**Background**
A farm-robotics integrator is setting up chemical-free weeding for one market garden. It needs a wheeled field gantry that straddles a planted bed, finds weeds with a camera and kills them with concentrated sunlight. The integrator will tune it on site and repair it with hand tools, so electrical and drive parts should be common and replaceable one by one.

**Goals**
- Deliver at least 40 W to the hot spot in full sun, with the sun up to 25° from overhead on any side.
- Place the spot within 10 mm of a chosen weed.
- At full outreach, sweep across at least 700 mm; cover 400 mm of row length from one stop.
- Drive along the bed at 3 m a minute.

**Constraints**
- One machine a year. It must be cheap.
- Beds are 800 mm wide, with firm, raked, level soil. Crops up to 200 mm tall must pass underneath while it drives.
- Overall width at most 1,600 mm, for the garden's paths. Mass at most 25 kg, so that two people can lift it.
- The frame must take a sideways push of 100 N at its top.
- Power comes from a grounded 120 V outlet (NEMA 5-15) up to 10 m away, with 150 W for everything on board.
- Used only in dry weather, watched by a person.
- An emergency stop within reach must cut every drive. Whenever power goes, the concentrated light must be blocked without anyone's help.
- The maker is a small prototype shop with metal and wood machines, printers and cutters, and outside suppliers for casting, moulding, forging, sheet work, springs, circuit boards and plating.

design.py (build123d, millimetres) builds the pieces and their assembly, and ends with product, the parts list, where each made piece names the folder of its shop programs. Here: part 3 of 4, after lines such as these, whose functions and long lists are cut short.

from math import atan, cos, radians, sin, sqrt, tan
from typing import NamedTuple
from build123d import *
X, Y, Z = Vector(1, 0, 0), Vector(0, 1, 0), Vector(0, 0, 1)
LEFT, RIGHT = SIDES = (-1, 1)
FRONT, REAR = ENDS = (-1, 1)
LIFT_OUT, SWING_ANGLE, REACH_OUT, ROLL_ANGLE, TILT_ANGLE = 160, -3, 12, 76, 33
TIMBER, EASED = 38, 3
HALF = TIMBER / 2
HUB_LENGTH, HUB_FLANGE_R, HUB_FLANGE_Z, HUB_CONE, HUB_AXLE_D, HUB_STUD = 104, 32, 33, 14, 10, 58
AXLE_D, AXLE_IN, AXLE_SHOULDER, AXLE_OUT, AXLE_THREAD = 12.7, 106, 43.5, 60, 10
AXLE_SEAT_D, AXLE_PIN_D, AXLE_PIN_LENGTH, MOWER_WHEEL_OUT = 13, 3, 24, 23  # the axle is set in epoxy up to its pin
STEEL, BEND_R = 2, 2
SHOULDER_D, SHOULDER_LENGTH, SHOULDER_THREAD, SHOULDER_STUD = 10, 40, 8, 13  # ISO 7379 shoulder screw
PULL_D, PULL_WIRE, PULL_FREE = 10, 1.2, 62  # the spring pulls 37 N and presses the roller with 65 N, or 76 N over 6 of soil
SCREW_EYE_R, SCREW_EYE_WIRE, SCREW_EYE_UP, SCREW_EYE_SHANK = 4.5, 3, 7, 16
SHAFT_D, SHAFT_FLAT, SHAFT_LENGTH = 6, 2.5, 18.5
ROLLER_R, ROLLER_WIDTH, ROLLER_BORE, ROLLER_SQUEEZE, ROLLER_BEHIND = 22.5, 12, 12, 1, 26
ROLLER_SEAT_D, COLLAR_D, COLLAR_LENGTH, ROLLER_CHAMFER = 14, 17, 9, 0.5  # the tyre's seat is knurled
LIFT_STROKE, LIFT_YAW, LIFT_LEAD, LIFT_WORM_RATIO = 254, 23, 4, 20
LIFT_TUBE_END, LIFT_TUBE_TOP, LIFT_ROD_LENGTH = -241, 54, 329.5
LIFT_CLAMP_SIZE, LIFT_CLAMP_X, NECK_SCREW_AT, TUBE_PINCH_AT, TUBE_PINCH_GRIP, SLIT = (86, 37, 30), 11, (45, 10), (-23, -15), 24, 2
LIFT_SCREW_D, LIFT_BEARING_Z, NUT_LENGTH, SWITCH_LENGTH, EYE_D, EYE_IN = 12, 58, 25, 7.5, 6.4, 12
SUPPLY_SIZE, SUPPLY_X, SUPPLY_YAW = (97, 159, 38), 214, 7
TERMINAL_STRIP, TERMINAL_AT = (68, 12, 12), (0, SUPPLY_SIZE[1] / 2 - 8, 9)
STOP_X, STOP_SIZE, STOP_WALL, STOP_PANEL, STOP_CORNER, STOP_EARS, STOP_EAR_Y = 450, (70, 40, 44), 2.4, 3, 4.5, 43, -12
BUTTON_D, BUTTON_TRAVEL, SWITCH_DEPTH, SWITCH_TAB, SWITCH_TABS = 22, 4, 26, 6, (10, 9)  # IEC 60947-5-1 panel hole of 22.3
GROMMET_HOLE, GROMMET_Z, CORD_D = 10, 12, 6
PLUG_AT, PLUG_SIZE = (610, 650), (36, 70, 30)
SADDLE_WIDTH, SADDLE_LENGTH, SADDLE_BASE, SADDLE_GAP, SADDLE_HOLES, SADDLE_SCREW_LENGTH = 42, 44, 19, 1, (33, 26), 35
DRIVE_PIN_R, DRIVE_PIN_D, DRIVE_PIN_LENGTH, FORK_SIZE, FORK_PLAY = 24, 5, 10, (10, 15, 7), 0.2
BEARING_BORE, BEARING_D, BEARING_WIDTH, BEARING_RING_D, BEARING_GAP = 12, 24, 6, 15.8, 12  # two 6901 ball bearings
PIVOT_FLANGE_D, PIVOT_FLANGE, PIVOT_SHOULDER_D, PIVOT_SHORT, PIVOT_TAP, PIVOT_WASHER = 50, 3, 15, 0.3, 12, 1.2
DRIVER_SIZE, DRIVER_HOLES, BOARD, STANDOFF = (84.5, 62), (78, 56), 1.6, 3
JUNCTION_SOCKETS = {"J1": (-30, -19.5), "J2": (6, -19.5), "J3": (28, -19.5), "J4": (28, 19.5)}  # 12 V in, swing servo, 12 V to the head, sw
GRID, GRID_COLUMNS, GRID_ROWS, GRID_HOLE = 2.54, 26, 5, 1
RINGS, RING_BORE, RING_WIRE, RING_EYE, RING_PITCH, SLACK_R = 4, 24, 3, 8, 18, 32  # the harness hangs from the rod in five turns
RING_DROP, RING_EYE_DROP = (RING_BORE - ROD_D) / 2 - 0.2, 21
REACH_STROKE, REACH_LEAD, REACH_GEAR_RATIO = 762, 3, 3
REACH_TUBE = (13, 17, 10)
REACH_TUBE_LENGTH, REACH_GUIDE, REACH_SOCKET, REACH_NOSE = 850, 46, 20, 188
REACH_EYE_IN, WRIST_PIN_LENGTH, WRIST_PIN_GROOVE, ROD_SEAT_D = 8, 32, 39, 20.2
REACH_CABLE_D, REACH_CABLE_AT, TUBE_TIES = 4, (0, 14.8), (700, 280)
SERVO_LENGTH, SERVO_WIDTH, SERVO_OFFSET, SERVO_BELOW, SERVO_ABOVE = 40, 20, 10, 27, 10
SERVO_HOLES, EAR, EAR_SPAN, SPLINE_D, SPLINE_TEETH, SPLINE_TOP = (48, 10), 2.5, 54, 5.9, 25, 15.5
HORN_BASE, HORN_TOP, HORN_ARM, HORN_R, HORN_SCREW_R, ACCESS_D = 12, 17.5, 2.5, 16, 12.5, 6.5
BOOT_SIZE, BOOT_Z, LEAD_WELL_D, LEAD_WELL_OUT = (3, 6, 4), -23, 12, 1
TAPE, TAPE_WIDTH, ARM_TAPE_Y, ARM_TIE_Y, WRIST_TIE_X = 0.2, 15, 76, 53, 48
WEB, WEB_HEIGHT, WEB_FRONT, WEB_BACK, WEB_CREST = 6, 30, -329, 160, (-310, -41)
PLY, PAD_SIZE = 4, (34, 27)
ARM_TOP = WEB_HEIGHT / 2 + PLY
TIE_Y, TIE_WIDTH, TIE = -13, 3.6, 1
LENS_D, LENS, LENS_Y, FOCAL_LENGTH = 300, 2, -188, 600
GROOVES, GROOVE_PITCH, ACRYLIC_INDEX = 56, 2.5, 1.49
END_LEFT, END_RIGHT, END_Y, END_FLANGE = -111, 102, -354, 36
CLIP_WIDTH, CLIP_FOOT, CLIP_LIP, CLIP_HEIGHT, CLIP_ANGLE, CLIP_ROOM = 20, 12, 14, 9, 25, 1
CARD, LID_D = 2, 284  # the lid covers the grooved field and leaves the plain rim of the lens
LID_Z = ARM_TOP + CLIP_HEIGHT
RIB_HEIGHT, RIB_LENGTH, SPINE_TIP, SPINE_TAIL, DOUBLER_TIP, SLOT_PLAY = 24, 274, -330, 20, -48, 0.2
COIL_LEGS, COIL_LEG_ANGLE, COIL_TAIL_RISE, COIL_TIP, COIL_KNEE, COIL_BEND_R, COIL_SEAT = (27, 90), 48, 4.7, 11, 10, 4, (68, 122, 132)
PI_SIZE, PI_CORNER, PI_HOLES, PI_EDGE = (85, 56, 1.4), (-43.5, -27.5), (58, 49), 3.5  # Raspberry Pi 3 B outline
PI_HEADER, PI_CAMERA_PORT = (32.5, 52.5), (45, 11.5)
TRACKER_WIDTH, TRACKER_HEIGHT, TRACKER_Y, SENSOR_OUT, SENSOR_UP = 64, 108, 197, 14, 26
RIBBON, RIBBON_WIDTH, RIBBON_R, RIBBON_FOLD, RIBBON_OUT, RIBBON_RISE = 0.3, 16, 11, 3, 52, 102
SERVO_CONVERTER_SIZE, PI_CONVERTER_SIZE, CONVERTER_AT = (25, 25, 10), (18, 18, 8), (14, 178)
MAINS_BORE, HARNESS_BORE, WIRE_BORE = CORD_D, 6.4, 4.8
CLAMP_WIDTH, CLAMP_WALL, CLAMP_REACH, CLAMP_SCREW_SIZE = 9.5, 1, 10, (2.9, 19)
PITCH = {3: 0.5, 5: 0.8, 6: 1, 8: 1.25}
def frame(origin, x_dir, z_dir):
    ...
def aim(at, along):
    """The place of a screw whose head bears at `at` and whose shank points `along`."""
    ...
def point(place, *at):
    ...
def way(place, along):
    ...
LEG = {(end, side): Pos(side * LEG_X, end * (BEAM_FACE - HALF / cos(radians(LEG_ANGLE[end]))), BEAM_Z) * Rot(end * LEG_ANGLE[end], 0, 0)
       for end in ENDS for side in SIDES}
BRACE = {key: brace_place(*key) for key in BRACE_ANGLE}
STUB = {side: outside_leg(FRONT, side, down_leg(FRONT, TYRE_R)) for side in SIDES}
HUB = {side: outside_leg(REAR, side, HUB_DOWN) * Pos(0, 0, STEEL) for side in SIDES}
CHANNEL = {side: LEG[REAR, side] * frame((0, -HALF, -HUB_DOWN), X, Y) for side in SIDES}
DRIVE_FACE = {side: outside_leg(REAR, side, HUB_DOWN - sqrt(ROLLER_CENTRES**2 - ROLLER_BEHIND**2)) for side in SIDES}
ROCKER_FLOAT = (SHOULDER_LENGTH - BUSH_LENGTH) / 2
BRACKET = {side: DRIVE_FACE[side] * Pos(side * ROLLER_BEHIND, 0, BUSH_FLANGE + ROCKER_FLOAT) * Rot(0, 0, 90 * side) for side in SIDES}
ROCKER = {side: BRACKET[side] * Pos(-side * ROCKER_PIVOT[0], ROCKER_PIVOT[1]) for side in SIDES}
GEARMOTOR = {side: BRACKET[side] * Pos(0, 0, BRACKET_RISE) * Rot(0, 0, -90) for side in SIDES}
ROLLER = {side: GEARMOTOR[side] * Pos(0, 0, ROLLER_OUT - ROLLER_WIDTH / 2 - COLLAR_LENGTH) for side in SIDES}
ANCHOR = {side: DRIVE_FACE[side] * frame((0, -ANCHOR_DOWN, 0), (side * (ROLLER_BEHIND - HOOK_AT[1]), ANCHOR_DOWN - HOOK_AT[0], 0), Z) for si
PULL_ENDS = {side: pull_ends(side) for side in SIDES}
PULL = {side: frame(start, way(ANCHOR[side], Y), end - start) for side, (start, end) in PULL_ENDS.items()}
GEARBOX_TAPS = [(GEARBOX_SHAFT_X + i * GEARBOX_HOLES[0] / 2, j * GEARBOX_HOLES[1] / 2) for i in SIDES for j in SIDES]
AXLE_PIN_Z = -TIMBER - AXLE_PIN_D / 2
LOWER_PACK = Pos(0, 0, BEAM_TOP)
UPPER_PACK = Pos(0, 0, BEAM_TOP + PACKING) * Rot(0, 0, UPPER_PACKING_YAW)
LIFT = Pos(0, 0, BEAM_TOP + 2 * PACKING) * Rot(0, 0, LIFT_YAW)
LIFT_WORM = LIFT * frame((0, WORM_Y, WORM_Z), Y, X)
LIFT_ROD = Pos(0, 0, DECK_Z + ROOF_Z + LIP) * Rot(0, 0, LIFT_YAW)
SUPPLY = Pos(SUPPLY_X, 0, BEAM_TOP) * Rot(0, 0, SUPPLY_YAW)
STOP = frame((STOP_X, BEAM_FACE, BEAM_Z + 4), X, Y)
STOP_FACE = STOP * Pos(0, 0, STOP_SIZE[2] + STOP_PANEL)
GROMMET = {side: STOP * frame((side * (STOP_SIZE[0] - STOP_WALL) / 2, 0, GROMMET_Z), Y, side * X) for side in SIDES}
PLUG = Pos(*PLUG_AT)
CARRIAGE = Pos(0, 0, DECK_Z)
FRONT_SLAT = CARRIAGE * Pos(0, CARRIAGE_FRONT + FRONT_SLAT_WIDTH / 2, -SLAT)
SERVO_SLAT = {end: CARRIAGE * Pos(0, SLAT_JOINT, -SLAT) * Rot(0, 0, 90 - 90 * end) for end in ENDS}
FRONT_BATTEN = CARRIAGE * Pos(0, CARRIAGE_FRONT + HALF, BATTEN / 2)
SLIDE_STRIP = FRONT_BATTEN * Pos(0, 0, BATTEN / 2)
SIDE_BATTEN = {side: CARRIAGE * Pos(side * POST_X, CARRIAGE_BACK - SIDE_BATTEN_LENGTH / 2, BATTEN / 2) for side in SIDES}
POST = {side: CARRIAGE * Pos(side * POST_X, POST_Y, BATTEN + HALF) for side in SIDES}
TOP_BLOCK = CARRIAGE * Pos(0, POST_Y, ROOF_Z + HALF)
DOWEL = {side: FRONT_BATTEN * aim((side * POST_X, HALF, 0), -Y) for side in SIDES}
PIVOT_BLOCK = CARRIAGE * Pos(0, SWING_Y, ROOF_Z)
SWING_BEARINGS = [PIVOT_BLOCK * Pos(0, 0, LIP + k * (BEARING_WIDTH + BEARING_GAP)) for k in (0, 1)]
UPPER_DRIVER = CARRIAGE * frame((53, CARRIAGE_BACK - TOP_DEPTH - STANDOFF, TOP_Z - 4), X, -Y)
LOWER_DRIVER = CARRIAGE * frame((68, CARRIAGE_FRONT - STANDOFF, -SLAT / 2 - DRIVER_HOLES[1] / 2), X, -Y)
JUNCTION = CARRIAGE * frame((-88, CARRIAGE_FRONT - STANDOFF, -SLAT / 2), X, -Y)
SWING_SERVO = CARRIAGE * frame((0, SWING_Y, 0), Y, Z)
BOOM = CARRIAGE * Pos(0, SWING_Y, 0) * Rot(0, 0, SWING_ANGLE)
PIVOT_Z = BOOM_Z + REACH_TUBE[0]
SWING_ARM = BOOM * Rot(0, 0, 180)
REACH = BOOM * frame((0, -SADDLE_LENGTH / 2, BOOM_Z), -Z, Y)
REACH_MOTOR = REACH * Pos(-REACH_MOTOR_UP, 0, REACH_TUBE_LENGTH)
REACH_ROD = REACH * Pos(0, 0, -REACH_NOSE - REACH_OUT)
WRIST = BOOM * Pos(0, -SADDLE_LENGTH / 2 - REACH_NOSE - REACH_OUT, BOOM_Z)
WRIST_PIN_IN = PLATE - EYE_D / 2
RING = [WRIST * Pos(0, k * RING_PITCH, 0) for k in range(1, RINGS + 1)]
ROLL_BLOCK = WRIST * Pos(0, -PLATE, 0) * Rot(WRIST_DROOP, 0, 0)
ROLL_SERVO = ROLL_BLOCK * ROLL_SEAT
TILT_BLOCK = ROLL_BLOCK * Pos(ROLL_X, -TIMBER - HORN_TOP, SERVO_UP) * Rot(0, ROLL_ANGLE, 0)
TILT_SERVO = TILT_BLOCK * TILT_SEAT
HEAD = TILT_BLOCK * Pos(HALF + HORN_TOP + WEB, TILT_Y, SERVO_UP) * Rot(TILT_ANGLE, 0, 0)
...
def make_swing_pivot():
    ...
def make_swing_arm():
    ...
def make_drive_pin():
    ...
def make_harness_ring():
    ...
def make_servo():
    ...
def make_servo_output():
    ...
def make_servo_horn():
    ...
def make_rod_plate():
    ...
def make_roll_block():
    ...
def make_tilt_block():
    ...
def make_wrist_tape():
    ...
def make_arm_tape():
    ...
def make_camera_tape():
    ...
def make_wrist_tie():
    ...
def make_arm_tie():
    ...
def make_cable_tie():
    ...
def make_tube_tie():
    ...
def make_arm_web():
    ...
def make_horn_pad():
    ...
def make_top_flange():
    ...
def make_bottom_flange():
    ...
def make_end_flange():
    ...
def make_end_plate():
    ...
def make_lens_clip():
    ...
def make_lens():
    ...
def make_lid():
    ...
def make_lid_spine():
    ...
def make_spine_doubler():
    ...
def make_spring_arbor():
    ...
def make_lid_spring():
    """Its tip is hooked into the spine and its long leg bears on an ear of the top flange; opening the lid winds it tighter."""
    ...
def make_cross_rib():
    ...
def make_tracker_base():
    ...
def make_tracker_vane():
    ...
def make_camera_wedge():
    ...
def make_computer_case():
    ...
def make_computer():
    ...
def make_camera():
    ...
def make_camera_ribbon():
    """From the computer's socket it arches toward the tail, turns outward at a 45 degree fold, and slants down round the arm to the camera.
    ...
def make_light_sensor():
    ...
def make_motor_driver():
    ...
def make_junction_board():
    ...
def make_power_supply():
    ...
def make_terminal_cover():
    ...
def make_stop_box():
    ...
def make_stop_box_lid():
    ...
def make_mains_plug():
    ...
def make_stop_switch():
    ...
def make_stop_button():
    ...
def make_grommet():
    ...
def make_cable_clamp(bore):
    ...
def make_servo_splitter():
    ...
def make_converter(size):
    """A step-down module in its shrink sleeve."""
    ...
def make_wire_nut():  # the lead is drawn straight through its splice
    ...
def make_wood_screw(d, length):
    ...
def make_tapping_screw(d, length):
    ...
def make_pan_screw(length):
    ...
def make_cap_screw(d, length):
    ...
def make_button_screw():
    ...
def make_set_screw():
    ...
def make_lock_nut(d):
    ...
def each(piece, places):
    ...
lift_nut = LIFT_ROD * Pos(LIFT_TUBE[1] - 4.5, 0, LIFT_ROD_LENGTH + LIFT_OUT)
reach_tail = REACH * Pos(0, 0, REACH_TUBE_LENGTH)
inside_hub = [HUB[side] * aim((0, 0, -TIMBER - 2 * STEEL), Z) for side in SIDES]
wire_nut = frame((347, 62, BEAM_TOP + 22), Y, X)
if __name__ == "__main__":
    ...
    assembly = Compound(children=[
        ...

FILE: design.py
        *each(make_wood_screw(4, 70), [*LEG_SCREW.values(), *RAIL_SCREW.values(), *FOOT_SCREW.values()]),  # Frame screw
        *each(make_wood_screw(4, 60), [*SEAT_SCREW.values(), *FLOOR_SCREW.values(), *ROOF_SCREW.values()]),  # Block screw

        *each(make_hub_bracket(), CHANNEL.values()),  # Hub bracket
        *each(make_bicycle_axle(), HUB.values()),  # Bicycle axle
        *each(make_bicycle_wheel(), [hub * Pos(0, 0, HUB_LENGTH / 2) for hub in HUB.values()]),  # Bicycle wheel
        *each(make_ring(10.5, 20, 2), inside_hub + [stub * Pos(0, 0, AXLE_SHOULDER) for stub in STUB.values()]),  # Axle washer
        *each(make_lock_nut(10), [place * Pos(0, 0, 2) for place in inside_hub]),  # Hub nut
        *each(make_front_axle(), STUB.values()),  # Front axle
        *each(make_spring_pin(AXLE_PIN_D, AXLE_PIN_LENGTH), [stub * frame((0, 0, AXLE_PIN_Z), Y, X) for stub in STUB.values()]),  # Axle pin
        *each(make_ring(13, 24, 2.5), STUB.values()),  # Thrust washer
        *each(make_mower_hub(), [stub * Pos(0, 0, MOWER_WHEEL_OUT) for stub in STUB.values()]),  # Mower hub
        *each(make_mower_tyre(), [stub * Pos(0, 0, MOWER_WHEEL_OUT) for stub in STUB.values()]),  # Mower tyre
        *each(make_lock_nut(10), [stub * Pos(0, 0, AXLE_SHOULDER + 2) for stub in STUB.values()]),  # Axle nut
        *each(make_motor_bracket(), BRACKET.values()),  # Motor bracket
        *each(make_rocker_bush(), [rocker * aim((0, 0, -ROCKER_FLOAT), Z) for rocker in ROCKER.values()]),  # Rocker bush
        *each(make_shoulder_screw(), ROCKER.values()),  # Rocker screw
        *each(make_lock_nut(SHOULDER_THREAD), [rocker * Pos(0, 0, STEEL) for rocker in ROCKER.values()]),  # Rocker nut
        *each(make_screw_eye(), ANCHOR.values()),  # Screw eye
        *each(make_roller_spring(), PULL.values()),  # Roller spring
        *each(make_gearmotor(), GEARMOTOR.values()),  # Gearmotor
        *each(make_gearmotor_shaft(), GEARMOTOR.values()),  # Gearmotor shaft
        *each(make_pan_screw(8), [motor * Pos(*at, STEEL) for motor in GEARMOTOR.values() for at in GEARBOX_TAPS]),  # Gearmotor screw
        *each(make_roller_hub(), ROLLER.values()),  # Roller hub
        *each(make_ring(ROLLER_BORE, 2 * ROLLER_R, ROLLER_WIDTH), [roller * Pos(0, 0, COLLAR_LENGTH) for roller in ROLLER.values()]),  # Roller tyre
        *each(make_set_screw(), [roller * aim((-SHAFT_FLAT - 5, 0, COLLAR_LENGTH / 2), X) for roller in ROLLER.values()]),  # Set screw
        *each(make_tapping_screw(4.2, 25), sum([*CHANNEL_SCREWS.values(), STOP_SCREWS], [])),  # Bracket screw

        LOWER_PACK * make_lower_packing(),  # Lower packing-1
        UPPER_PACK * make_upper_packing(),  # Upper packing-1
        *each(make_wood_screw(4, 45), PACKING_SCREWS),  # Packing screw
        LOWER_PACK * make_lift_clamp(),  # Lift clamp-1
        TUBE_PINCH * make_cap_screw(4, 30),  # Tube pinch screw-1
        TUBE_PINCH * frame((0, 0, -TUBE_PINCH_GRIP), X, -Z) * make_lock_nut(4),  # Tube pinch nut-1
        *each(make_wood_screw(4, 30), NECK_SCREWS),  # Neck screw
        LIFT * make_lift_head(),  # Lift motor housing-1
        LIFT * make_lift_tube(),  # Lift tube-1
        LIFT * Pos(0, 0, LIFT_TUBE_END) * make_lift_wiper(),  # Lift wiper-1
        LIFT * Pos(0, 0, LIFT_BEARING_Z) * make_ring(10, 26, 8),  # Lift bearing-1
        LIFT * make_lift_screw(),  # Lift spindle-1
        LIFT_WORM * make_lift_armature(),  # Lift armature-1
        *each(make_limit_switch(5), [lift_nut, lift_nut * Pos(0, 0, -LIFT_STROKE - NUT_LENGTH - SWITCH_LENGTH)]),  # Lift limit switch
        LIFT_ROD * make_lift_rod(),  # Lift rod-1
        SUPPLY * make_power_supply(),  # Power supply-1
        *each(make_ring(4.3, 9, 0.8), SUPPLY_SCREW.values()),  # Supply washer
        *each(make_cap_screw(4, 45), [place * Pos(0, 0, 0.8) for place in SUPPLY_SCREW.values()]),  # Supply screw
        SUPPLY * Pos(*TERMINAL_AT) * make_terminal_cover(),  # Terminal cover-1
        STOP * make_stop_box(),  # Stop box-1
        STOP_FACE * make_stop_box_lid(),  # Stop box lid-1
        PLUG * make_mains_plug(),  # Mains plug-1
        STOP_FACE * make_stop_switch(),  # Stop switch-1
        STOP_FACE * make_stop_button(),  # Stop button-1
        STOP_FACE * Pos(0, 0, -STOP_PANEL - 4) * make_ring(BUTTON_D, BUTTON_D + 6, 4),  # Switch ring-1
        *each(make_grommet(), GROMMET.values()),  # Grommet
        *each(make_tapping_screw(2.9, 9.5), BOX_SCREWS),  # Box screw
        wire_nut * make_wire_nut(),  # Wire connector-1

        FRONT_SLAT * make_front_slat(),  # Front slat-1
        *each(make_servo_slat(), SERVO_SLAT.values()),  # Servo slat
        FRONT_BATTEN * make_front_batten(),  # Front batten-1
        *each(make_side_batten(), SIDE_BATTEN.values()),  # Side batten
        SLIDE_STRIP * make_slide_strip(),  # Slide strip-1
        *each(make_post(), POST.values()),  # Post
        TOP_BLOCK * make_top_block(),  # Top block-1
        PIVOT_BLOCK * make_pivot_block(),  # Pivot block-1
        *each(make_ring(BEARING_RING_D + 0.1, BEARING_D, BEARING_WIDTH), SWING_BEARINGS),  # Swing bearing outer
        *each(make_ring(BEARING_BORE, BEARING_RING_D, BEARING_WIDTH), SWING_BEARINGS),  # Swing bearing inner
        SWING_BEARINGS[0] * Pos(0, 0, BEARING_WIDTH) * make_ring(BEARING_BORE + 0.2, PIVOT_SHOULDER_D, BEARING_GAP),  # Swing spacer-1
        BOOM * Pos(0, 0, PIVOT_Z) * make_swing_pivot(),  # Swing pivot-1
        SWING_BEARINGS[1] * Pos(0, 0, BEARING_WIDTH) * make_ring(5.3, PIVOT_SHOULDER_D, PIVOT_WASHER),  # Swing washer-1
        SWING_BEARINGS[1] * Pos(0, 0, BEARING_WIDTH + PIVOT_WASHER) * make_button_screw(),  # Swing screw-1
        *each(make_dowel(), DOWEL.values()),  # Dowel
        *each(make_wood_screw(4, 25), [*CORNER_SCREW.values(), *NOSE_SCREWS, *STRIP_SCREWS]),  # Slat screw
        EYE_SCREW * make_cap_screw(6, 40),  # Rod screw-1

        ROD_PINCH * make_cap_screw(5, 30),  # Rod pinch screw-1
        *each(make_motor_driver(), [UPPER_DRIVER, LOWER_DRIVER]),  # Motor driver
        JUNCTION * make_junction_board(),  # Junction board-1
        *each(make_ring(3.2, 6, STANDOFF), [place * Pos(0, 0, -BOARD - STANDOFF) for place in BOARD_SCREWS]),  # Board spacer
        *each(make_tapping_screw(2.9, 13), UPPER_SCREWS),  # Short board screw
        *each(make_tapping_screw(2.9, 16), LOWER_SCREWS + JUNCTION_SCREWS),  # Board screw

        *each(make_servo(), SERVOS),  # Servo
        *each(make_servo_output(), [SWING_ARM, *HORNS]),  # Servo output
        SWING_ARM * make_swing_arm(),  # Swing arm-1
        SWING_ARM * Pos(DRIVE_PIN_R, 0, HORN_TOP) * make_drive_pin(),  # Drive pin-1
        *each(make_servo_horn(), HORNS),  # Servo horn
        *each(make_pan_screw(6), [horn * Pos(0, 0, HORN_TOP) for horn in (SWING_ARM, *HORNS)]),  # Spline screw
        *each(make_tapping_screw(2.2, 9.5), EAR_SCREWS[0] + HORN_SCREWS[2]),  # Short servo screw
        *each(make_tapping_screw(2.2, 13), HORN_SCREWS[1]),  # Horn screw
        *each(make_tapping_screw(2.2, 16), EAR_SCREWS[1] + EAR_SCREWS[2] + HORN_SCREWS[0]),  # Long servo screw
        BOOM * make_saddle(),  # Saddle-1
        *each(make_cap_screw(3, SADDLE_SCREW_LENGTH), SADDLE_SCREWS),  # Saddle screw
        REACH * make_reach_tube(),  # Reach tube-1
        reach_tail * make_reach_gearbox(),  # Reach motor housing-1
        reach_tail * Pos(0, 0, 4) * make_ring(8, 22, 7),  # Reach bearing-1
        reach_tail * make_reach_screw(),  # Reach spindle-1
        REACH_MOTOR * make_reach_armature(),  # Reach armature-1
        *each(make_limit_switch(3), [REACH * Pos(REACH_TUBE[1] - 3, 0, z) for z in (REACH_GUIDE + 0.5, REACH_TUBE_LENGTH - 9)]),  # Reach limit switch
        REACH_ROD * make_reach_rod(),  # Reach rod-1
        *each(make_harness_ring(), RING),  # Harness ring

        WRIST * make_rod_plate(),  # Rod plate-1
        WRIST * frame((0, -WRIST_PIN_IN, 0), Y, X) * make_spring_pin(EYE_D, WRIST_PIN_LENGTH),  # Wrist pin-1
        ROLL_BLOCK * make_roll_block(),  # Roll block-1
        *each(make_wood_screw(3, 30), PLATE_SCREWS),  # Plate screw
        ROLL_BLOCK * Pos(0, -23, 0) * make_wrist_tape(),  # Wrist tape-1
        ROLL_BLOCK * frame((WRIST_TIE_X, 0, 0), Y, Z) * make_wrist_tie(),  # Wrist tie-1
        TILT_BLOCK * make_tilt_block(),  # Tilt block-1

        ARM_WEB * make_arm_web(),  # Arm web-1
        HORN_PAD * make_horn_pad(),  # Horn pad-1
        HEAD * Pos(0, 0, WEB_HEIGHT / 2) * make_top_flange(),  # Top flange-1
        HEAD * Pos(0, 0, -ARM_TOP) * make_bottom_flange(),  # Bottom flange-1
        *each(make_end_flange(), [END_PIECE * Pos(0, END_FLANGE / 2, z) for z in (WEB_HEIGHT / 2, -ARM_TOP)]),  # End flange
        END_PIECE * frame((0, 0, 0), X, -Y) * make_end_plate(),  # End plate-1
        LENS_AXIS * Pos(0, 0, ARM_TOP) * make_lens(),  # Fresnel lens-1
        *each(make_lens_clip(), [LENS_AXIS * Rot(0, 0, side * CLIP_ANGLE) * Pos(0, -LENS_D / 2 - CLIP_ROOM, ARM_TOP) for side in SIDES]),  # Lens clip
        HINGE * Pos(0, TIE_Y, 0) * make_cable_tie(),  # Cable tie-1
        HEAD * Pos(0, ARM_TIE_Y, 0) * make_arm_tie(),  # Arm tie-1
        LENS_AXIS * Pos(0, 0, LID_Z) * make_lid(),  # Lid-1
        SPINE * make_lid_spine(),  # Lid spine-1
        DOUBLER * make_spine_doubler(),  # Spine doubler-1
        SPINE * make_spring_arbor(),  # Spring arbor-1
        COIL * make_lid_spring(),  # Lid spring-1
        LENS_AXIS * frame((0, PLY / 2, LID_Z + CARD + RIB_HEIGHT / 2), X, -Y) * make_cross_rib(),  # Cross rib-1
        CASE * make_computer_case(),  # Computer case-1
        PI * make_computer(),  # Computer-1
        HEAD * Pos(0, ARM_TAPE_Y, 0) * make_arm_tape(),  # Arm tape-1
        WEDGE * make_camera_wedge(),  # Camera wedge-1
        CAMERA * make_camera(),  # Camera-1
        *each(make_ring(2.4, 4.5, STANDOFF), [place * Pos(0, 0, -1 - STANDOFF) for place in CAMERA_SCREWS]),  # Camera spacer
        *each(make_tapping_screw(2.2, 9.5), CAMERA_SCREWS),  # Camera screw
        CAMERA * Pos(0, RIBBON_WIDTH / 2 + TAPE_WIDTH / 4 + 0.5, 0) * make_camera_tape(),  # Camera tape-1
        *each(make_tapping_screw(2.2, 6.5), PI_SCREWS),  # Module screw
        CAMERA * make_camera_ribbon(),  # Camera ribbon-1
        SPLITTER * make_servo_splitter(),  # Servo splitter-1
        SERVO_CONVERTER * make_converter(SERVO_CONVERTER_SIZE),  # Servo converter-1
        PI_CONVERTER * make_converter(PI_CONVERTER_SIZE),  # Computer converter-1
        TRACKER * make_tracker_base(),  # Tracker base-1
        *each(make_tracker_vane(), [TRACKER * frame((0, 0, CARD + TRACKER_HEIGHT / 2), *axes) * Pos(0, 0, -CARD / 2) for axes in ((X, Y), (Y, X))]),  # Tracker vane
        *each(make_light_sensor(), [TRACKER * Rot(0, 0, 90 * k) * frame((SENSOR_OUT, -CARD / 2, SENSOR_UP), X, -Y) for k in range(4)]),  # Light sensor

        *each(make_cable_clamp(MAINS_BORE), [place for place, bore in CLAMPS.values() if bore == MAINS_BORE]),  # Mains cable clamp
        *each(make_cable_clamp(HARNESS_BORE), [place for place, bore in CLAMPS.values() if bore == HARNESS_BORE]),  # Harness clamp
        *each(make_cable_clamp(WIRE_BORE), [place for place, bore in CLAMPS.values() if bore == WIRE_BORE]),  # Motor cable clamp
        *each(make_tapping_screw(*CLAMP_SCREW_SIZE), CLAMP_SCREW.values()),  # Clamp screw
        *each(make_tube_tie(), [REACH * Pos(0, 0, z) for z in TUBE_TIES]),  # Tube tie
    ])

    def made(name, material, finish):
        return {name: {"folder": name.lower().replace(" ", "_"), "material": material, "finish": finish}}

    def family(material, finish, names):
        return {name: made(name, material, finish)[name] for name in names}

    def unit(name, material, finish, grams, **more):
        return {"bought": name, "material": material, "finish": finish, "grams": grams, **more}

    def thread(d, pitch, start, end, male=False):
        return {"male": male, "d": d, "pitch": pitch, "from": start, "to": end}

    def copies(name, first, last=None):
        return [f"{name}-{k}" for k in range(first, (last or first) + 1)]

    def put(names, along=None, travel=40, place=Location()):
        step = {"put": [names] if isinstance(names, str) else names}
        return step if along is None else {**step, "from": way(place, along), "travel": travel}

    def drive_in(name, first, places, travel):
        """A step for each screw, along its own axis."""
        return [put(f"{name}-{first + k}", Z, travel, place) for k, place in enumerate(places)]

    def clamped(*names):
        """The cable clamps named, with their screws."""
        return [copy for name in names for copy in (clamps[name], f"Clamp screw-{list(CLAMPS).index(name) + 1}")]

    def group(name, *steps):
        return {"group": name, "steps": list(steps)}

    def joint(name, kind, on, moves, place, along=Z, **more):
        return {"name": name, "type": kind, "on": on, "moves": moves, "at": place.position, "axis": way(place, along), **more}

    def via(body, place, *points):
        return [(body, point(place, *at)) for at in points]

    def lead(d, colour, route, shift=Vector()):
        """A cable runs smoothly through the points of its route."""
        at = [p + shift for _, p in route]
        legs = [(b - a).normalized() for a, b in zip(at, at[1:])]
        ways = [(a + b).normalized() for a, b in zip(legs[:1] + legs, legs + legs[-1:])]
        return {"d": d, "finish": f"{colour} plastic", "through": [[body, p, w] for (body, _), p, w in zip(route, at, ways)]}

    def ribbon(d, colours, route, across):
        return [lead(d, colour, route, Vector(across).normalized() * d * (k - (len(colours) - 1) / 2)) for k, colour in enumerate(colours)]

    def pair(route):
        return ribbon(2, ("#d8342c", "white"), route, (1, 1, 1))

    def servo_lead(route):
        return ribbon(1.3, ("#5a3420", "#d8342c", "orange"), route, (1, 1, 1))

    def sensor_pair(route):
        return ribbon(1.1, ("#d8342c", "black"), route, (1, 1, 1))

    def terminal(driver, y):
        return via("carriage", driver, (DRIVER_SIZE[0] / 2 + 20, y, 7), (DRIVER_SIZE[0] / 2, y, 7))

    def header(pin, rise):
        x, top = PI_HEADER[0] + (pin - 9.5) * GRID, PI_SIZE[2] + 16
        return via("head", PI, (x, PI_HEADER[1], top), (x, PI_HEADER[1], top + rise))

    def outlet(x):
        return via("frame", SUPPLY, (x, SUPPLY_SIZE[1] / 2 - 2, 15), (x, SUPPLY_SIZE[1] / 2 + 16, 13))

    def socket(name):
        return via("carriage", JUNCTION, (*JUNCTION_SOCKETS[name], 28), (*JUNCTION_SOCKETS[name], BOARD))

    def splice(x, y):
        return via("head", SPLITTER, (x, y, 16), (x, y, 5))

    def held(body, name, sense=1, x=0.0, z=0.0):
        """Through a clamp, along its y or against it; x and z give the cable's place in the loop."""
        place, bore = CLAMPS[name]
        return via(body, place, *[(CLAMP_REACH + x, sense * y, bore / 2 + CLAMP_WALL + z) for y in (-CLAMP_WIDTH, 0, CLAMP_WIDTH)])

    def through_grommet(side, x=0.0):
        return via("frame", GROMMET[side], (x, 0, 10), (x, 0, 0), (x, 0, -8))

    def contact(side, pole):
        x, y, tip = side * SWITCH_TABS[0] / 2, pole * SWITCH_TABS[1] / 2, -SWITCH_DEPTH - SWITCH_TAB
        return via("frame", STOP_FACE, (x + side * 12, y, tip - 1), (x + side * 2, y, tip + 1))

    def from_stop(x):
        """Out of the stop box, behind the brace and down from the middle of the beam."""
        return (through_grommet(LEFT, x)[::-1] + held("frame", "pairs at box", 1, x)
                + via("frame", Location(), (300, 84, 868 + 2 * x), (230, 128, 868 + 2 * x), (160, 122, 900 + 2 * x), (108 + 2 * x, 70, 920)) + held("frame", "low voltage", 1, x))

    def switched_pair(route):
        """Each core starts on its own pole of the stop switch."""
        return [pair(contact(LEFT, pole)[::-1] + route)[k] for k, pole in enumerate(SIDES)]

    def converter_lead(place, size, side, y):
        return via("head", place, (side * (size[0] / 2 + 12), y, size[2] / 2), (side * size[0] / 2, y, size[2] / 2))

    def boot(body, servo, *points):
        return via(body, servo, (-SERVO_OFFSET - BOOT_SIZE[0], 0, BOOT_Z), *points)

    def sensor_pin(k, x):
        return via("head", TRACKER * Rot(0, 0, 90 * k), (SENSOR_OUT + x, -5.1, 12), (SENSOR_OUT + x + 3, -15, 13))

    def down_lift(k):
        """Behind the lift tube and round its lower end; k is the cable's place in the bundle."""
        return via("frame", Location(), (4, 30 + 5 * k, 745), (-25 - 4 * k, 4, 705), (-4, -24 - 4 * k, 662 + 4 * k))

    def festoon(z):
        """A turn of 200 between each two rings opens to 170 at full reach; z is the cable's place in the rings' eyes, where it is taped."""
        route = held("rod", "harness at wrist")
        for k in range(1, 6 * (RINGS + 1) - 1):
            ring, angle = min((k + 2) // 6, RINGS), radians(60 * k)
            at = (-(SLACK_R + z) * sin(angle), max(RING_PITCH * k / 6, 8 + k), (SLACK_R + z) * cos(angle) - RING_EYE_DROP - SLACK_R)
            route += via(f"ring {ring}" if ring else "rod", WRIST, at)
        return route + held("carriage", "harness at carriage")

    def under_carriage(x):
        """From the harness clamp round to the front of the carriage."""
        return via("carriage", CARRIAGE, (x / 2 - 5, -84, -30), (x, -102, -44))

    def over_wrist(k):
        return via("head", HEAD, (-30, 95 - 6 * k, 62), (-48, 88 - 6 * k, 5)) + via("rod", ROLL_BLOCK, (5, -30 - 5 * k, 30), (-38 - 3 * k, -38 - 2 * k, 16))

    def to_wheel_motor(side, k, start):
        brace = (via("frame", BRACE[REAR, side], (110, 0, 26)) + held("frame", "left motor" if side == LEFT else "right motor")
                 + via("frame", BRACE[REAR, side], (330, -side * 25, 24), (420, -side * 27, 20)))
        return (start + via("carriage", CARRIAGE, (150 + 8 * side, 34, 104)) + held("carriage", "carriage right", -1, side)
                + via("carriage", CARRIAGE, (70, 30, 108), (90, 0, 142 + 8 * side), (45 + 15 * side, -20, 190))
                + down_lift(k)[::-1] + via("frame", Location(), (30 * side, 110, 850), (140 * side, 128, 893)) + brace
                + via("frame", GEARMOTOR[side], (92, side * 12, -45), (82, 0, -20), (62, 0, -20)))

    def roller(n):
        return [f"Gearmotor shaft-{n}", f"Roller hub-{n}", f"Roller tyre-{n}", f"Set screw-{n}"]

    def wheel_steps(side, n):
        drive, stub = f"drive {n}", STUB[side]
        return [
            put(f"Hub bracket-{n}", -Z, 50, CHANNEL[side]), *drive_in("Bracket screw", n, CHANNEL_SCREWS[side], 30),
            put(f"Rocker bush-{n}", side * X, 42), put(f"Screw eye-{n}", side * X, 20),
            group(drive, put(f"Motor bracket-{n}"), put([f"Gearmotor-{n}", f"Gearmotor shaft-{n}"], -side * X),
                  put(copies("Gearmotor screw", 4 * n - 3, 4 * n), side * X, 15), put(f"Roller hub-{n}", side * X, 25),
                  put(f"Set screw-{n}", -X, 15, ROLLER[side]), put(f"Roller tyre-{n}", side * X, 20)),
            put([f"Bicycle axle-{n}", f"Bicycle wheel-{n}"], side * X, 90), put(f"Axle washer-{n}", -side * X, 20), put(f"Hub nut-{n}", -side * X, 20),
            put(f"@{drive}", Y, 50, DRIVE_FACE[side]), {"put": [f"Rocker screw-{n}"], "path": [-side * X * 60, -Y * 150]}, put(f"Rocker nut-{n}", side * X, 15),
            {"put": [f"Roller spring-{n}"], "in_place": "opened"},
            group(f"axle {n}", put(f"Front axle-{n}"), put(f"Axle pin-{n}", X, 30, stub)), put(f"@axle {n}", -side * X, 110),
            put(f"Thrust washer-{n}", side * X, 70), put([f"Mower hub-{n}", f"Mower tyre-{n}"], side * X, 70),
            put(f"Axle washer-{n + 2}", side * X, 25), put(f"Axle nut-{n}", side * X, 25)]

    lift_unit = "linear actuator 12 V 36 W, 1000 N, stroke 254, with worm gearbox, lead screw and limit switches"
    reach_unit = "linear actuator 12 V 20 W, 150 N, stroke 762, with spur gearbox, lead screw and limit switches"
    servo_unit = "standard servo DS3218, 5 V 2 A, 20 kg cm, metal gears"
    gearmotor_unit = "DC motor with worm gearbox JGY-370, 12 V 6 W, 30 rpm"
    bicycle_unit = "27 inch bicycle wheel without tyre, 36 spokes, cup and cone hub on an M10x1 axle"
    mower_unit = "mower wheel 7 x 1.5 inch, 1/2 inch plain bore"
    stop_unit = "emergency stop switch 22 mm, IP65, 24 V DC 20 A, two poles normally closed, latching mushroom head"
    camera_unit = "Raspberry Pi camera module 3.3 V with a 15-way flat cable of 250"
    lift_parts = ["Lift motor housing-1", "Lift tube-1", "Lift wiper-1", "Lift bearing-1", *copies("Lift limit switch", 1, 2)]
    reach_parts = ["Reach tube-1", "Reach motor housing-1", "Reach bearing-1", *copies("Reach limit switch", 1, 2)]
    clamps = dict(zip(CLAMPS, copies("Mains cable clamp", 1, 6) + copies("Harness clamp", 1, 6) + copies("Motor cable clamp", 1, 3)))
    hands = [("left", LEFT, 1), ("right", RIGHT, 2)]
    rings = range(1, RINGS + 1)
    servo_feed = converter_lead(SERVO_CONVERTER, SERVO_CONVERTER_SIZE, LEFT, 7)

    product = {
        "name": "Solar weeding gantry",
        "yearly": 1,
        "pieces": {
            **family("pine", "pine", ["Front beam", "Rear beam", "Apex block", "Rail", "Front batten", "Side batten", "Post", "Top block",
                                      "Roll block", "Tilt block", "Camera wedge",
                                      *[f"{end} {side} {kind}" for end in ("Front", "Rear") for side in ("left", "right") for kind in ("leg", "brace")]]),
            **family("plywood", "pine", ["Lower packing", "Upper packing", "Front slat", "Servo slat", "Slide strip", "Rod plate", "Arm web", "Horn pad",
                                         "Top flange", "Bottom flange"]),
            **family("plywood", "beech", ["End flange", "End plate", "Lens clip", "Lid spine", "Spine doubler", "Cross rib"]),
            **family("card", "#dba368 card", ["Lid", "Tracker base", "Tracker vane"]),
            **made("Hub bracket", "steel DC01", "dark grey paint"),
            **made("Motor bracket", "structural steel S355", "zinc steel"),
            **made("Front axle", "free-cutting steel 11SMnPb30", "zinc steel"),
            **made("Roller hub", "aluminium 6061-T6", "aluminium"),
            **made("Rocker bush", "phosphor bronze", "bronze"),
            **made("Pivot block", "aluminium 6061-T6", "aluminium"),
            **made("Swing pivot", "free-cutting steel 11SMnPb30", "zinc steel"),
            **made("Lid spring", "stainless spring steel 301", "stainless steel"),
            **family("PA12", "black plastic", ["Saddle", "Lift clamp", "Spring arbor"]),
            **made("Computer case", "PA12", "#2b2d33 plastic"),
            **family("ABS V0", "yellow plastic", ["Stop box", "Stop box lid"]),
            **made("Junction board", "FR4", "white plastic"),
            "Bicycle wheel": unit(bicycle_unit, "steel", "zinc steel", 1050),
            "Bicycle axle": unit(bicycle_unit, "steel", "blackened steel", 150, threads=[thread(10, 1, (0, 0, 0), (0, 0, -HUB_STUD), True)]),
            "Mower hub": unit(mower_unit, "PP", "#e2d6b8 plastic", 130),
            "Mower tyre": unit(mower_unit, "rubber", "#4a4644 rubber", 320),
            "Axle pin": unit("spring pin ISO 8752 3x24", "stainless steel", "stainless steel", 1),
            "Gearmotor": unit(gearmotor_unit, "zinc", "dark grey paint", 150, threads=[thread(3, 0.5, (*at, 0), (*at, -8)) for at in GEARBOX_TAPS]),
            "Gearmotor shaft": unit(gearmotor_unit, "steel", "steel", 15),
            "Roller tyre": unit("rubber roller tyre 45 x 12 x 12, 60 Shore A, stretch fit", "rubber", "black rubber", 21),
            "Rocker screw": unit("shoulder screw ISO 7379 10 x 40, M8", "stainless steel", "stainless steel", 40,
                                 threads=[thread(SHOULDER_THREAD, PITCH[SHOULDER_THREAD], (0, 0, 0), (0, 0, SHOULDER_STUD), True)]),
            "Roller spring": unit(f"extension spring {PULL_WIRE} x {PULL_D}, free length {PULL_FREE}, 0.7 N/mm, 6 N initial tension, crossed loops",
                                  "stainless steel", "stainless steel", 10, flexible=True),
            "Screw eye": unit("screw eye 3 x 16, wood thread", "steel", "zinc steel", 2, threads=[thread(SCREW_EYE_WIRE, -1.35, (0, 0, 0), (0, 0, -SCREW_EYE_SHANK), True)]),
            "Lift motor housing": unit(lift_unit, "aluminium", "black paint", 760),
            "Lift tube": unit(lift_unit, "aluminium", "aluminium", 170),
            "Lift wiper": unit(lift_unit, "acetal", "black plastic", 4),
            "Lift bearing": unit(lift_unit, "steel", "steel", 19),
            "Lift spindle": unit(lift_unit, "steel", "steel", 270),
            "Lift armature": unit(lift_unit, "steel", "copper", 420),
            "Lift limit switch": unit(lift_unit, "PA6", "black plastic", 1),
            "Lift rod": unit(lift_unit, "aluminium", "aluminium", 150),
            "Reach tube": unit(reach_unit, "aluminium", "black paint", 320),
            "Reach motor housing": unit(reach_unit, "aluminium", "black paint", 300),
            "Reach bearing": unit(reach_unit, "steel", "steel", 12),
            "Reach spindle": unit(reach_unit, "steel", "steel", 430),
            "Reach armature": unit(reach_unit, "steel", "copper", 110),
            "Reach limit switch": unit(reach_unit, "PA6", "black plastic", 0.5),
            "Reach rod": unit(reach_unit, "aluminium", "black paint", 340),
            "Wrist pin": unit("spring pin ASME B18.8.2 1/4 x 1 1/4 inch", "stainless steel", "stainless steel", 5),
            "Harness ring": unit(f"nylon curtain ring, bore {RING_BORE}, with cross eye", "PA6", "black plastic", 0.8),
            "Servo": unit(servo_unit, "PA6", "black plastic", 52),
            "Servo output": unit(servo_unit, "brass", "brass", 8, threads=[thread(3, 0.5, (0, 0, SPLINE_TOP), (0, 0, SPLINE_TOP - 6))]),
            "Servo horn": unit("aluminium servo cross horn, 25 teeth", "aluminium", "black paint", 3),
            "Swing arm": unit(f"aluminium servo arm, 25 teeth, M3 hole at {DRIVE_PIN_R}", "aluminium", "black paint", 2.5,
                              threads=[thread(3, PITCH[3], (DRIVE_PIN_R, 0, HORN_TOP), (DRIVE_PIN_R, 0, HORN_TOP - HORN_ARM))]),
            "Drive pin": unit("round standoff 5 x 10, M3 male and female", "stainless steel", "stainless steel", 1.5, threads=[thread(3, PITCH[3], (0, 0, 0), (0, 0, -4), True)]),
            "Fresnel lens": unit(f"acrylic Fresnel lens {LENS_D} x {LENS}, focal length {FOCAL_LENGTH}, grooved field {2 * GROOVES * GROOVE_PITCH:g} at most, plain rim",
                                 "acrylic", "clear", 168),
            "Computer": unit("Raspberry Pi 3 B single-board computer 5 V 4 W, with 32 GB card", "FR4", "#1f7a4d plastic", 45),
            "Camera": unit(camera_unit, "FR4", "#1f7a4d plastic", 3),
            "Camera ribbon": unit(camera_unit, "PET", "white plastic", 1, flexible=True),
            "Light sensor": unit("photoresistor module with LM393 comparator 3.3 V", "FR4", "#1c5fb0 plastic", 3),
            "Motor driver": unit("dual DC motor driver module MDD10A, 5 to 30 V, 2 x 10 A", "FR4", "black plastic", 40),
            "Servo splitter": unit("servo power splitter block, keyed sockets, 5 V 10 A", "PA6", "black plastic", 4),
            "Servo converter": unit("step-down converter module, 12 V to 5 V 6 A, with overcurrent and thermal cut-out", "FR4", "black plastic", 8),
            "Computer converter": unit("step-down converter module, 12 V to 5 V 2.5 A, with overcurrent and thermal cut-out", "FR4", "black plastic", 3),
            "Power supply": unit("enclosed mains power supply 159 x 97 x 38, output 12 V 12.5 A, with input fuse and overload cut-out", "aluminium", "zinc steel", 600,
                                 threads=[thread(4, 0.7, (0, end * TIMBER, 0), (0, end * TIMBER, 8)) for end in ENDS]),
            "Terminal cover": unit("clip-on terminal strip cover, 7 ways", "PC V0", "clear", 1),
            "Mains plug": unit("rainproof mains plug 120 V with 5 mA residual current breaker, moulded on 15 m of three-core outdoor cord", "PVC", "black plastic", 90),
            "Stop switch": unit(stop_unit, "PA6 V0", "black plastic", 20, threads=[thread(BUTTON_D, 1, (0, 0, 0), (0, 0, -17), True)]),
            "Stop button": unit(stop_unit, "PC", "#d8342c plastic", 5),
            "Switch ring": unit("panel lock nut M22x1", "PA6", "black plastic", 1, threads=[thread(BUTTON_D, 1, (0, 0, 0), (0, 0, 4))]),
            "Grommet": unit("rubber grommet, bore 6, for a hole of 10", "rubber EPDM", "black rubber", 1),
            **{name: unit(f"nylon cable clamp (P-clip) {bore}", "PA6", "black plastic", 0.6)
               for name, bore in (("Mains cable clamp", MAINS_BORE), ("Harness clamp", HARNESS_BORE), ("Motor cable clamp", WIRE_BORE))},
            "Tube tie": unit("cable tie 3.6 x 140", "PA6", "black plastic", 0.6, flexible=True),
            "Swing spacer": unit("bearing spacer 12.2 x 15 x 12", "steel", "steel", 5.6),
            "Swing washer": unit("large washer ISO 7093 M5", "steel", "zinc steel", 1.4),
            "Dowel": unit("fluted beech dowel 8 x 40", "beech", "beech", 1.4),
            "Wire connector": unit("insulated in-line wire connector", "PP", "orange plastic", 4),
            "Board spacer": unit("nylon spacer 3.2 x 6 x 3", "PA6", "white plastic", 0.1),
            "Camera spacer": unit("nylon spacer 2.4 x 4.5 x 3", "PA6", "black plastic", 0.05),
            "Cable tie": unit("cable tie 3.6 x 150", "PA6", "white plastic", 0.6, flexible=True),
            **{name: unit("cable tie 3.6 x 200", "PA6", "white plastic", 0.8, flexible=True) for name in ("Wrist tie", "Arm tie")},
            "Camera tape": unit("PVC tape, slit to half width", "PVC", "black plastic", 0.1, flexible=True),
            "Wrist tape": unit("PVC tape 15 wide", "PVC", "black plastic", 1, flexible=True),
            "Arm tape": unit("PVC tape 15 wide, long turn", "PVC", "black plastic", 1, flexible=True),
            "Slat screw": {"bought": "WOOD 4x25", "finish": "blackened steel"},
            **{name: {"bought": size} for name, size in {
                "Apex screw": "WOOD 5x100", "Frame screw": "WOOD 4x70", "Block screw": "WOOD 4x60", "Packing screw": "WOOD 4x45", "Neck screw": "WOOD 4x30",
                "Box screw": "TAPPING 2.9x9.5", "Clamp screw": "TAPPING 2.9x19", "Short board screw": "TAPPING 2.9x13", "Camera screw": "TAPPING 2.2x9.5",
                "Swing bearing outer": "BEARING 6901", "Swing bearing inner": "BEARING 6901", "Swing screw": "ISO7380 M5x10", "Rocker nut": "ISO7040 M8",
                "Rod screw": "ISO4762 M6x40", "Rod pinch screw": "ISO4762 M5x30", "Tube pinch screw": "ISO4762 M4x30", "Tube pinch nut": "ISO10511 M4",
                "Plate screw": "WOOD 3x30", "Bracket screw": "TAPPING 4.2x25", "Board screw": "TAPPING 2.9x16", "Module screw": "TAPPING 2.2x6.5",
                "Short servo screw": "TAPPING 2.2x9.5", "Horn screw": "TAPPING 2.2x13", "Long servo screw": "TAPPING 2.2x16", "Spline screw": "ISO7045 M3x6",
                "Gearmotor screw": "ISO7045 M3x8", "Saddle screw": "ISO4762 M3x35",
                "Supply screw": "ISO4762 M4x45", "Supply washer": "ISO7089 M4", "Set screw": "ISO4026 M4x5", "Axle washer": "ISO7089 M10",
                "Thrust washer": "ISO7089 M12", "Hub nut": "ISO10511 M10x1", "Axle nut": "ISO10511 M10"}.items()},
        },
        "bodies": {
            "frame": ["Front beam-1"],
            **{f"{hand} wheel": [f"Bicycle wheel-{n}"] for hand, _, n in hands},
            **{f"{hand} front wheel": [f"Mower hub-{n}", f"Mower tyre-{n}"] for hand, _, n in hands},
            **{f"{hand} rocker": [f"Motor bracket-{n}", f"Gearmotor-{n}", f"Rocker screw-{n}", f"Rocker nut-{n}", *copies("Gearmotor screw", 4 * n - 3, 4 * n)]
               for hand, _, n in hands},
            **{f"{hand} roller": roller(n) for hand, _, n in hands},
            "stop button": ["Stop button-1"],
            "lift spindle": ["Lift spindle-1"],
            "lift rotor": ["Lift armature-1"],
            "carriage": ["Lift rod-1", "Top block-1", "Front slat-1", "Front batten-1", "Slide strip-1", "Pivot block-1", "Rod screw-1", "Rod pinch screw-1",
                         "Junction board-1", "Servo-1", *copies("Servo slat", 1, 2), *copies("Side batten", 1, 2), *copies("Post", 1, 2),
                         *copies("Slat screw", 1, 11), *copies("Block screw", 5, 12), *copies("Motor driver", 1, 2), *copies("Board spacer", 1, 6),
                         *copies("Board screw", 1, 4), *copies("Short board screw", 1, 2), *copies("Short servo screw", 1, 4), *copies("Dowel", 1, 2),
                         *copies("Swing bearing outer", 1, 2), *clamped("carriage left", "carriage right", "harness at carriage", "lift motor")],
            "boom": [*reach_parts, "Saddle-1", *copies("Saddle screw", 1, 4), "Swing pivot-1", *copies("Swing bearing inner", 1, 2), "Swing spacer-1", "Swing washer-1",
                     "Swing screw-1", "Servo output-1", "Swing arm-1", "Drive pin-1", "Spline screw-1", *copies("Tube tie", 1, 2)],
            "reach spindle": ["Reach spindle-1"],
            "reach rotor": ["Reach armature-1"],
            "rod": ["Reach rod-1", "Rod plate-1", "Wrist pin-1", "Roll block-1", "Wrist tape-1", "Wrist tie-1", "Servo-2", *copies("Plate screw", 1, 3),
                    *copies("Long servo screw", 1, 4), *clamped("harness at wrist")],
            **{f"ring {k}": [f"Harness ring-{k}"] for k in rings},
            "wrist": ["Tilt block-1", "Servo output-2", "Servo horn-1", "Spline screw-2", "Servo-3", *copies("Long servo screw", 5, 12)],
            "head": ["Arm web-1", "Horn pad-1", "Top flange-1", "Bottom flange-1", "End plate-1", "Fresnel lens-1", "Cable tie-1", "Arm tie-1", "Computer case-1",
                     "Computer-1", "Arm tape-1", "Camera wedge-1", "Camera-1", "Camera ribbon-1", "Camera tape-1", "Servo splitter-1", "Servo converter-1",
                     "Computer converter-1", "Tracker base-1", "Servo output-3", "Servo horn-2", "Spline screw-3", "Servo-4", *copies("End flange", 1, 2),
                     *copies("Lens clip", 1, 2), *copies("Module screw", 1, 4), *copies("Camera screw", 1, 4), *copies("Camera spacer", 1, 4),
                     *copies("Tracker vane", 1, 2), *copies("Light sensor", 1, 4), *copies("Horn screw", 1, 4)],
            "lid": ["Lid-1", "Lid spine-1", "Spine doubler-1", "Cross rib-1", "Servo output-4", "Servo horn-3", "Spline screw-4", "Spring arbor-1", "Lid spring-1",
                    *copies("Short servo screw", 5, 8)],
        },
        "joins": [
            *[[f"Axle pin-{n}", f"Front axle-{n}", "press"] for n in (1, 2)],
            *[[f"Front axle-{n}", f"Front {hand} leg-1", "glue"] for hand, _, n in hands],
            *[[f"Roller tyre-{n}", f"Roller hub-{n}", "press"] for n in (1, 2)],
            *[[piece, "Arm web-1", "glue"] for piece in ("Horn pad-1", "Top flange-1", "Bottom flange-1", "End flange-1", "End flange-2", "Servo splitter-1")],
            *[[piece, "End flange-1", "glue"] for piece in ("End plate-1", "Lens clip-1", "Lens clip-2")],
            *[[piece, "Top flange-1", "glue"] for piece in ("Fresnel lens-1", "Computer case-1", "Tracker base-1", "Servo-4")],
            *[[piece, "Lid spine-1", "glue"] for piece in ("Lid-1", "Spine doubler-1", "Spring arbor-1")],
            *[[f"Tracker vane-{n}", "Tracker base-1", "glue"] for n in (1, 2)],
            *[[f"Light sensor-{k + 1}", f"Tracker vane-{k % 2 + 1}", "glue"] for k in range(4)],
            # The actuators come with their tubes, wipers and switches screwed in by their maker
            ["Lift tube-1", "Lift motor housing-1", "press"], ["Lift wiper-1", "Lift tube-1", "press"], ["Reach tube-1", "Reach motor housing-1", "press"],
            *[[f"{axis} limit switch-{n}", f"{axis} tube-1", "glue"] for axis in ("Lift", "Reach") for n in (1, 2)],
            *[[f"Dowel-{n}", piece, "glue"] for n in (1, 2) for piece in (f"Side batten-{n}", "Front batten-1")],
            *[[f"Rocker bush-{n}", f"Rear {hand} leg-1", "glue"] for hand, _, n in hands],
            *[[f"Swing bearing outer-{n}", "Pivot block-1", "press"] for n in (1, 2)],
            ["Lift clamp-1", "Lift tube-1", "clamp"], ["Pivot block-1", "Lift rod-1", "clamp"], ["Saddle-1", "Reach tube-1", "clamp"],
            ["Pivot block-1", "Top block-1", "glue"],  # epoxy ahead of the slit only, which leaves the jaw free
            ["Wrist pin-1", "Reach rod-1", "press"], ["Wrist tie-1", "Roll block-1", "tie"], ["Arm tie-1", "Bottom flange-1", "tie"],
            ["Servo converter-1", "Bottom flange-1", "glue"], ["Computer converter-1", "Top flange-1", "glue"],
            *[[f"Tube tie-{n}", "Reach tube-1", "tie"] for n in (1, 2)], ["Terminal cover-1", "Power supply-1", "clamp"],
            ["Fresnel lens-1", "Arm web-1", "glue"],  # the lens lies in silicone, which lets it expand and be cut free
            ["End plate-1", "End flange-2", "glue"], ["Cross rib-1", "Lid-1", "glue"], ["Camera wedge-1", "Bottom flange-1", "glue"],
            ["Cable tie-1", "Servo-4", "tie"], ["Cable tie-1", "Top flange-1", "tie"],
            ["Wrist tape-1", "Roll block-1", "glue"], ["Arm tape-1", "Computer case-1", "glue"], ["Camera tape-1", "Camera wedge-1", "glue"],  # by the tape's own adhesive
        ],

        "joints": [
            *[joint(f"{hand} wheel", "hinge", "frame", f"{hand} wheel", HUB[side] * Pos(0, 0, HUB_LENGTH / 2), side * Z) for hand, side, _ in hands],
            *[joint(f"{hand} front wheel", "hinge", "frame", f"{hand} front wheel", STUB[side] * Pos(0, 0, MOWER_WHEEL_OUT), side * Z) for hand, side, _ in hands],
            *[joint(f"{hand} rocker", "hinge", "frame", f"{hand} rocker", ROCKER[side] * Pos(0, 0, -HALF), side * Z, range=[0, 12]) for hand, side, _ in hands],
            *[joint(f"{hand} roller", "hinge", f"{hand} rocker", f"{hand} roller", GEARMOTOR[side], side * Z) for hand, side, _ in hands],
            joint("stop button", "slide", "frame", "stop button", STOP_FACE, -Z, range=[0, BUTTON_TRAVEL], holds_by=["Stop switch-1", "Stop button-1"]),
            joint("lift", "slide", "frame", "carriage", LIFT * Pos(0, 0, LIFT_TUBE_END), range=[LIFT_OUT - LIFT_STROKE, LIFT_OUT]),
            joint("lift spindle", "hinge", "frame", "lift spindle", LIFT * Pos(0, 0, LIFT_BEARING_Z)),
            joint("lift rotor", "hinge", "frame", "lift rotor", LIFT_WORM),
            # Lift, reach and wheels have no encoders: they are run by time, lift and reach from their limit switches, and the camera corrects the aim.
            # The head works from 300 of reach outward, where it clears carriage and braces at any lift; nearer in, its tail or open lid can meet them.
            # So each start begins by running the reach fully out, and it is drawn in past 300 only parked: swing centred, lid shut, tilt 33 down.
            # The swing is ramped at 25 degrees a second squared, which takes 0.8 N m with the 1.8 kg m2 of full reach.
            joint("swing", "hinge", "carriage", "boom", BOOM, range=[-20 - SWING_ANGLE, 20 - SWING_ANGLE]),
            joint("reach", "slide", "boom", "rod", REACH, -Z, range=[-REACH_OUT, REACH_STROKE - REACH_OUT]),
            joint("reach spindle", "hinge", "boom", "reach spindle", reach_tail),
            joint("reach rotor", "hinge", "boom", "reach rotor", REACH_MOTOR),
            *[joint(f"ring {k}", "slide", "rod", f"ring {k}", RING[k - 1], Y, slack=True,
                    range=[run * k / (RINGS + 1) for run in (-REACH_OUT, REACH_STROKE - REACH_OUT)]) for k in rings],
            joint("wrist roll", "hinge", "rod", "wrist", ROLL_SERVO, -Z, range=[-40 - ROLL_ANGLE, 80 - ROLL_ANGLE]),  # 40 each way at work; it hangs further without power
            # The tail must clear the carriage and the rod: any working roll will do, not only a level one
            joint("tilt", "hinge", "wrist", "head", TILT_SERVO, range=[-45 - TILT_ANGLE, 45 - TILT_ANGLE], after={"reach": 70, "wrist roll": -ROLL_ANGLE}),
            joint("lid", "hinge", "head", "lid", LID_SERVO, -Z, range=[0, 110]),
        ],
        "couples": [
            *[{"follows": f"{hand} roller", "drive": f"{hand} wheel", "between": [f"Roller tyre-{n}", f"Bicycle wheel-{n}"], "friction": True} for hand, _, n in hands],
            {"follows": "lift spindle", "drive": "lift", "ratio": -360 / LIFT_LEAD, "between": ["Lift spindle-1", "Lift rod-1"], "unit": True},
            {"follows": "lift rotor", "drive": "lift spindle", "ratio": LIFT_WORM_RATIO, "between": ["Lift armature-1", "Lift spindle-1"], "unit": True},
            {"follows": "reach spindle", "drive": "reach", "ratio": 360 / REACH_LEAD, "between": ["Reach spindle-1", "Reach rod-1"], "unit": True},
            {"follows": "reach rotor", "drive": "reach spindle", "ratio": -REACH_GEAR_RATIO, "between": ["Reach armature-1", "Reach spindle-1"], "unit": True},
            *[{"follows": f"ring {k}", "drive": "reach", "ratio": k / (RINGS + 1), "cable": True} for k in rings],  # the harness draws its rings apart evenly
        ],
        "springs": [
            *[{"copy": f"Roller spring-{n}", "from": ["frame", PULL_ENDS[side][0]], "to": [f"{hand} rocker", PULL_ENDS[side][1]]} for hand, side, n in hands],
            {"copy": "Lid spring-1", "from": ["lid", point(COIL, COIL_R, -COIL_LEGS[0], -COIL_TIP)],
             "to": ["head", COIL_REST]},
        ],
        "drives": [
            # No drive has a brake of its own: the worms and lead screws lock themselves
            # 0.7 N m and 30 rpm at the roller, 14 to 1 on the rim less its drag: 23 N a wheel at 70 mm a second; the roller slips at the peak
            *[{"joint": f"{hand} wheel", "by": [f"Gearmotor-{n}", f"Gearmotor shaft-{n}"], "rated": 7.5, "peak": 12, "speed": 13, "brake": True} for hand, _, n in hands],
            {"joint": "lift", "by": ["Lift tube-1", "Lift rod-1"], "rated": 1000, "peak": 1200, "speed": 10, "brake": True},
            {"joint": "reach", "by": ["Reach tube-1", "Reach rod-1"], "rated": 150, "peak": 200, "speed": 30, "brake": True},
            *[{"joint": name, "by": [f"Servo-{n}", f"Servo output-{n}"], "rated": 1, "peak": 1.9, "speed": 330}
              for n, name in enumerate(("swing", "wrist roll", "tilt", "lid"), 1)],
        ],
        # 0.06 m2 of grooves gather about 50 W. At the top of the lift the level lens stands 638 above the soil; a lower sun takes the lift down.
        "tools": [{"on": "Fresnel lens-1", "at": point(LENS_AXIS, 0, 0, ARM_TOP), "payload_kg": 0}],
        "rolls": {"along": -Y, "wheels": [wheel for hand, _, n in hands for wheel in ([f"{hand} wheel", f"Bicycle wheel-{n}"], [f"{hand} front wheel", f"Mower tyre-{n}"])]},
        # Mains: a plug with its own residual current breaker, and a sheathed white cord in four clamps to the supply's covered live, neutral and earth screws.
        #   Nothing else carries mains. The supply is vented: the robot works, watched, in dry sun and is kept indoors.
        # 12 V, 12.5 A from the supply: the second white lead (2 x 1.5 mm2) to both poles of the stop switch, then two red and white pairs (1 mm2, 16 A).
        #   The stop cuts every drive. After it, or any other loss of power, the spring shuts the lid and the covered head sinks to its rest.
        #   First pair: upper driver, and on to the lower driver (10 A a channel). Each motor is ramped up over 0.3 s, which holds the lift's start under 6 A.
        #     Upper driver: reach motor (1.7 A) by its black cable, left gearmotor (1.5 A stalled) by a pair along the rear brace.
        #     Lower driver: lift motor (3 A, 10 A stalled) and right gearmotor likewise. Each actuator has its limit switches in series.
        #   Second pair: junction board. By a 1.5 A fuse, its converter (5 V, 3 A) for the swing servo (2 A); by a 4 A fuse, a pair to the head (3.3 A, 0.4 V lost).
        #     Servo converter, 5 V, 6 A: by the splitter and leads of 0.34 mm2 (7 A), the roll, tilt and lid servos (2 A stalled each).
        #     Computer converter, 5 V, 2.5 A: the computer (0.8 A) alone. All loads together would draw 11.9 A.
        #   The control software never runs the lift and the wheels together, which keeps it to 8.9 A.
        # 3.3 V from the computer: the four light sensors by one pair looped from each to the next, with a signal jumper each; the camera by its flat ribbon.
        # Signals: GPIO 27, 22, 17 to the splitter (lid, tilt, roll); 23 to the junction board (swing). Speed and direction: 12, 5 (lift) and 19, 21 (right wheel)
        #   to the lower driver; 13, 6 (reach) and 26, 20 (left wheel) to the upper.
        # Between their clamps the cables hang loose and pay out; each point is given to the nearest body, and the mains cord is drawn short
        "cables": [
            lead(CORD_D, "white", outlet(24) + via("frame", Location(), (226, 92, 914)) + held("frame", "mains at supply") + via("frame", Location(), (280, 92, 930))
                 + via("frame", wire_nut, (0, 0, -30), (0, 0, 0), (0, 0, 30)) + via("frame", Location(), (470, 50, 962), (545, 46, 940), (560, 72, 890))
                 + held("frame", "mains at top") + via("frame", LEG[REAR, RIGHT], (10, 40, -250), (10, 64, -320), (10, 64, -390))
                 + held("frame", "mains on leg") + held("frame", "mains at foot")
                 + via("frame", PLUG, (-26, -110, 50), (0, -60, PLUG_SIZE[2] / 2), (0, -PLUG_SIZE[1] / 2, PLUG_SIZE[2] / 2))),
            lead(CORD_D, "white", outlet(-18) + via("frame", Location(), (196, 116, 915), (240, 92, 892)) + held("frame", "feed at supply", -1)
                 + via("frame", Location(), (325, 76, 908), (380, 76, 936), (470, 62, 952), (530, 60, 934), (546, 70, 900)) + held("frame", "feed at box")
                 + through_grommet(RIGHT)),
            *[lead(2, colour, through_grommet(RIGHT)[-1:] + contact(RIGHT, pole)) for pole, colour in zip(SIDES, ("#d8342c", "white"))],
            lead(5, "black", via("frame", LIFT, (18, -45, 66), (20, -62, 52))
                 + via("frame", Location(), (48, -92, 925), (42, -70, 805), (75, -55, 765), (118, -45, 712), (122, -35, 660), (132, -25, 608), (90, -22, 584))
                 + via("carriage", CARRIAGE, (20, -28, 146), (0, -58, 120), (40, -92, 88), (125, -120, 58), (157, -126, 36)) + held("carriage", "lift motor")
                 + via("carriage", CARRIAGE, (158, -136, -28)) + terminal(LOWER_DRIVER, 10)),
            lead(REACH_CABLE_D, "black", via("boom", reach_tail, (-20, 24, 0), (-18, 24, -60)) + via("boom", REACH, *[(*REACH_CABLE_AT, z + k) for z in TUBE_TIES for k in (20, 0, -20)])
                 + via("carriage", CARRIAGE, (-30, 150, 110), (20, 85, 135), (-45, 45, 98)) + held("carriage", "carriage left", -1, -1)
                 + via("carriage", CARRIAGE, (-142, 30, 103), (-146, -15, 104), (-125, -60, 102), (-55, -72, 80), (10, -84, 58), (70, -84, 52), (124, -78, 60))
                 + terminal(UPPER_DRIVER, -10)),
            *switched_pair(from_stop(1) + via("frame", Location(), (110, 130, 810))
                  + down_lift(0) + via("carriage", CARRIAGE, (30, -30, 185), (62, 20, 125)) + held("carriage", "carriage right")
                  + via("carriage", CARRIAGE, (158, 30, 112), (172, -25, 128), (180, -55, 96)) + terminal(UPPER_DRIVER, 0)),
            *pair(terminal(UPPER_DRIVER, 0)[::-1] + via("carriage", CARRIAGE, (190, -72, 78), (222, -90, 10), (195, -130, -34)) + terminal(LOWER_DRIVER, 0)),
            *switched_pair(from_stop(-1) + via("frame", Location(), (95, 135, 805))
                  + down_lift(1) + via("carriage", CARRIAGE, (10, -45, 195), (-30, -30, 160), (-66, 26, 112)) + held("carriage", "carriage left", -1, 1.5)
                  + via("carriage", CARRIAGE, (-160, 34, 94), (-232, -70, 30), (-175, -160, -22)) + socket("J1")),
            *pair(to_wheel_motor(LEFT, 2, terminal(UPPER_DRIVER, 10)[::-1] + via("carriage", CARRIAGE, (138, -45, 116)))),
            *pair(to_wheel_motor(RIGHT, 3, terminal(LOWER_DRIVER, -10)[::-1] + via("carriage", CARRIAGE, (198, -128, -42), (228, -86, 10), (190, -55, 105)))),
            *servo_lead(boot("carriage", SWING_SERVO, (-30, 10, -26), (-50, 50, -36)) + via("carriage", CARRIAGE, (-66, -135, -52), (-78, -168, -46)) + socket("J2")),
            *pair(servo_feed[::-1] + via("head", HEAD, (-34, 160, -8)) + over_wrist(2)[1:] + festoon(-2) + under_carriage(8)
                  + via("carriage", CARRIAGE, (14, -146, -22), (28, -150, 40), (10, -140, 108), (-45, -135, 116), (-82, -158, 50), (-66, -178, -10)) + socket("J3")),
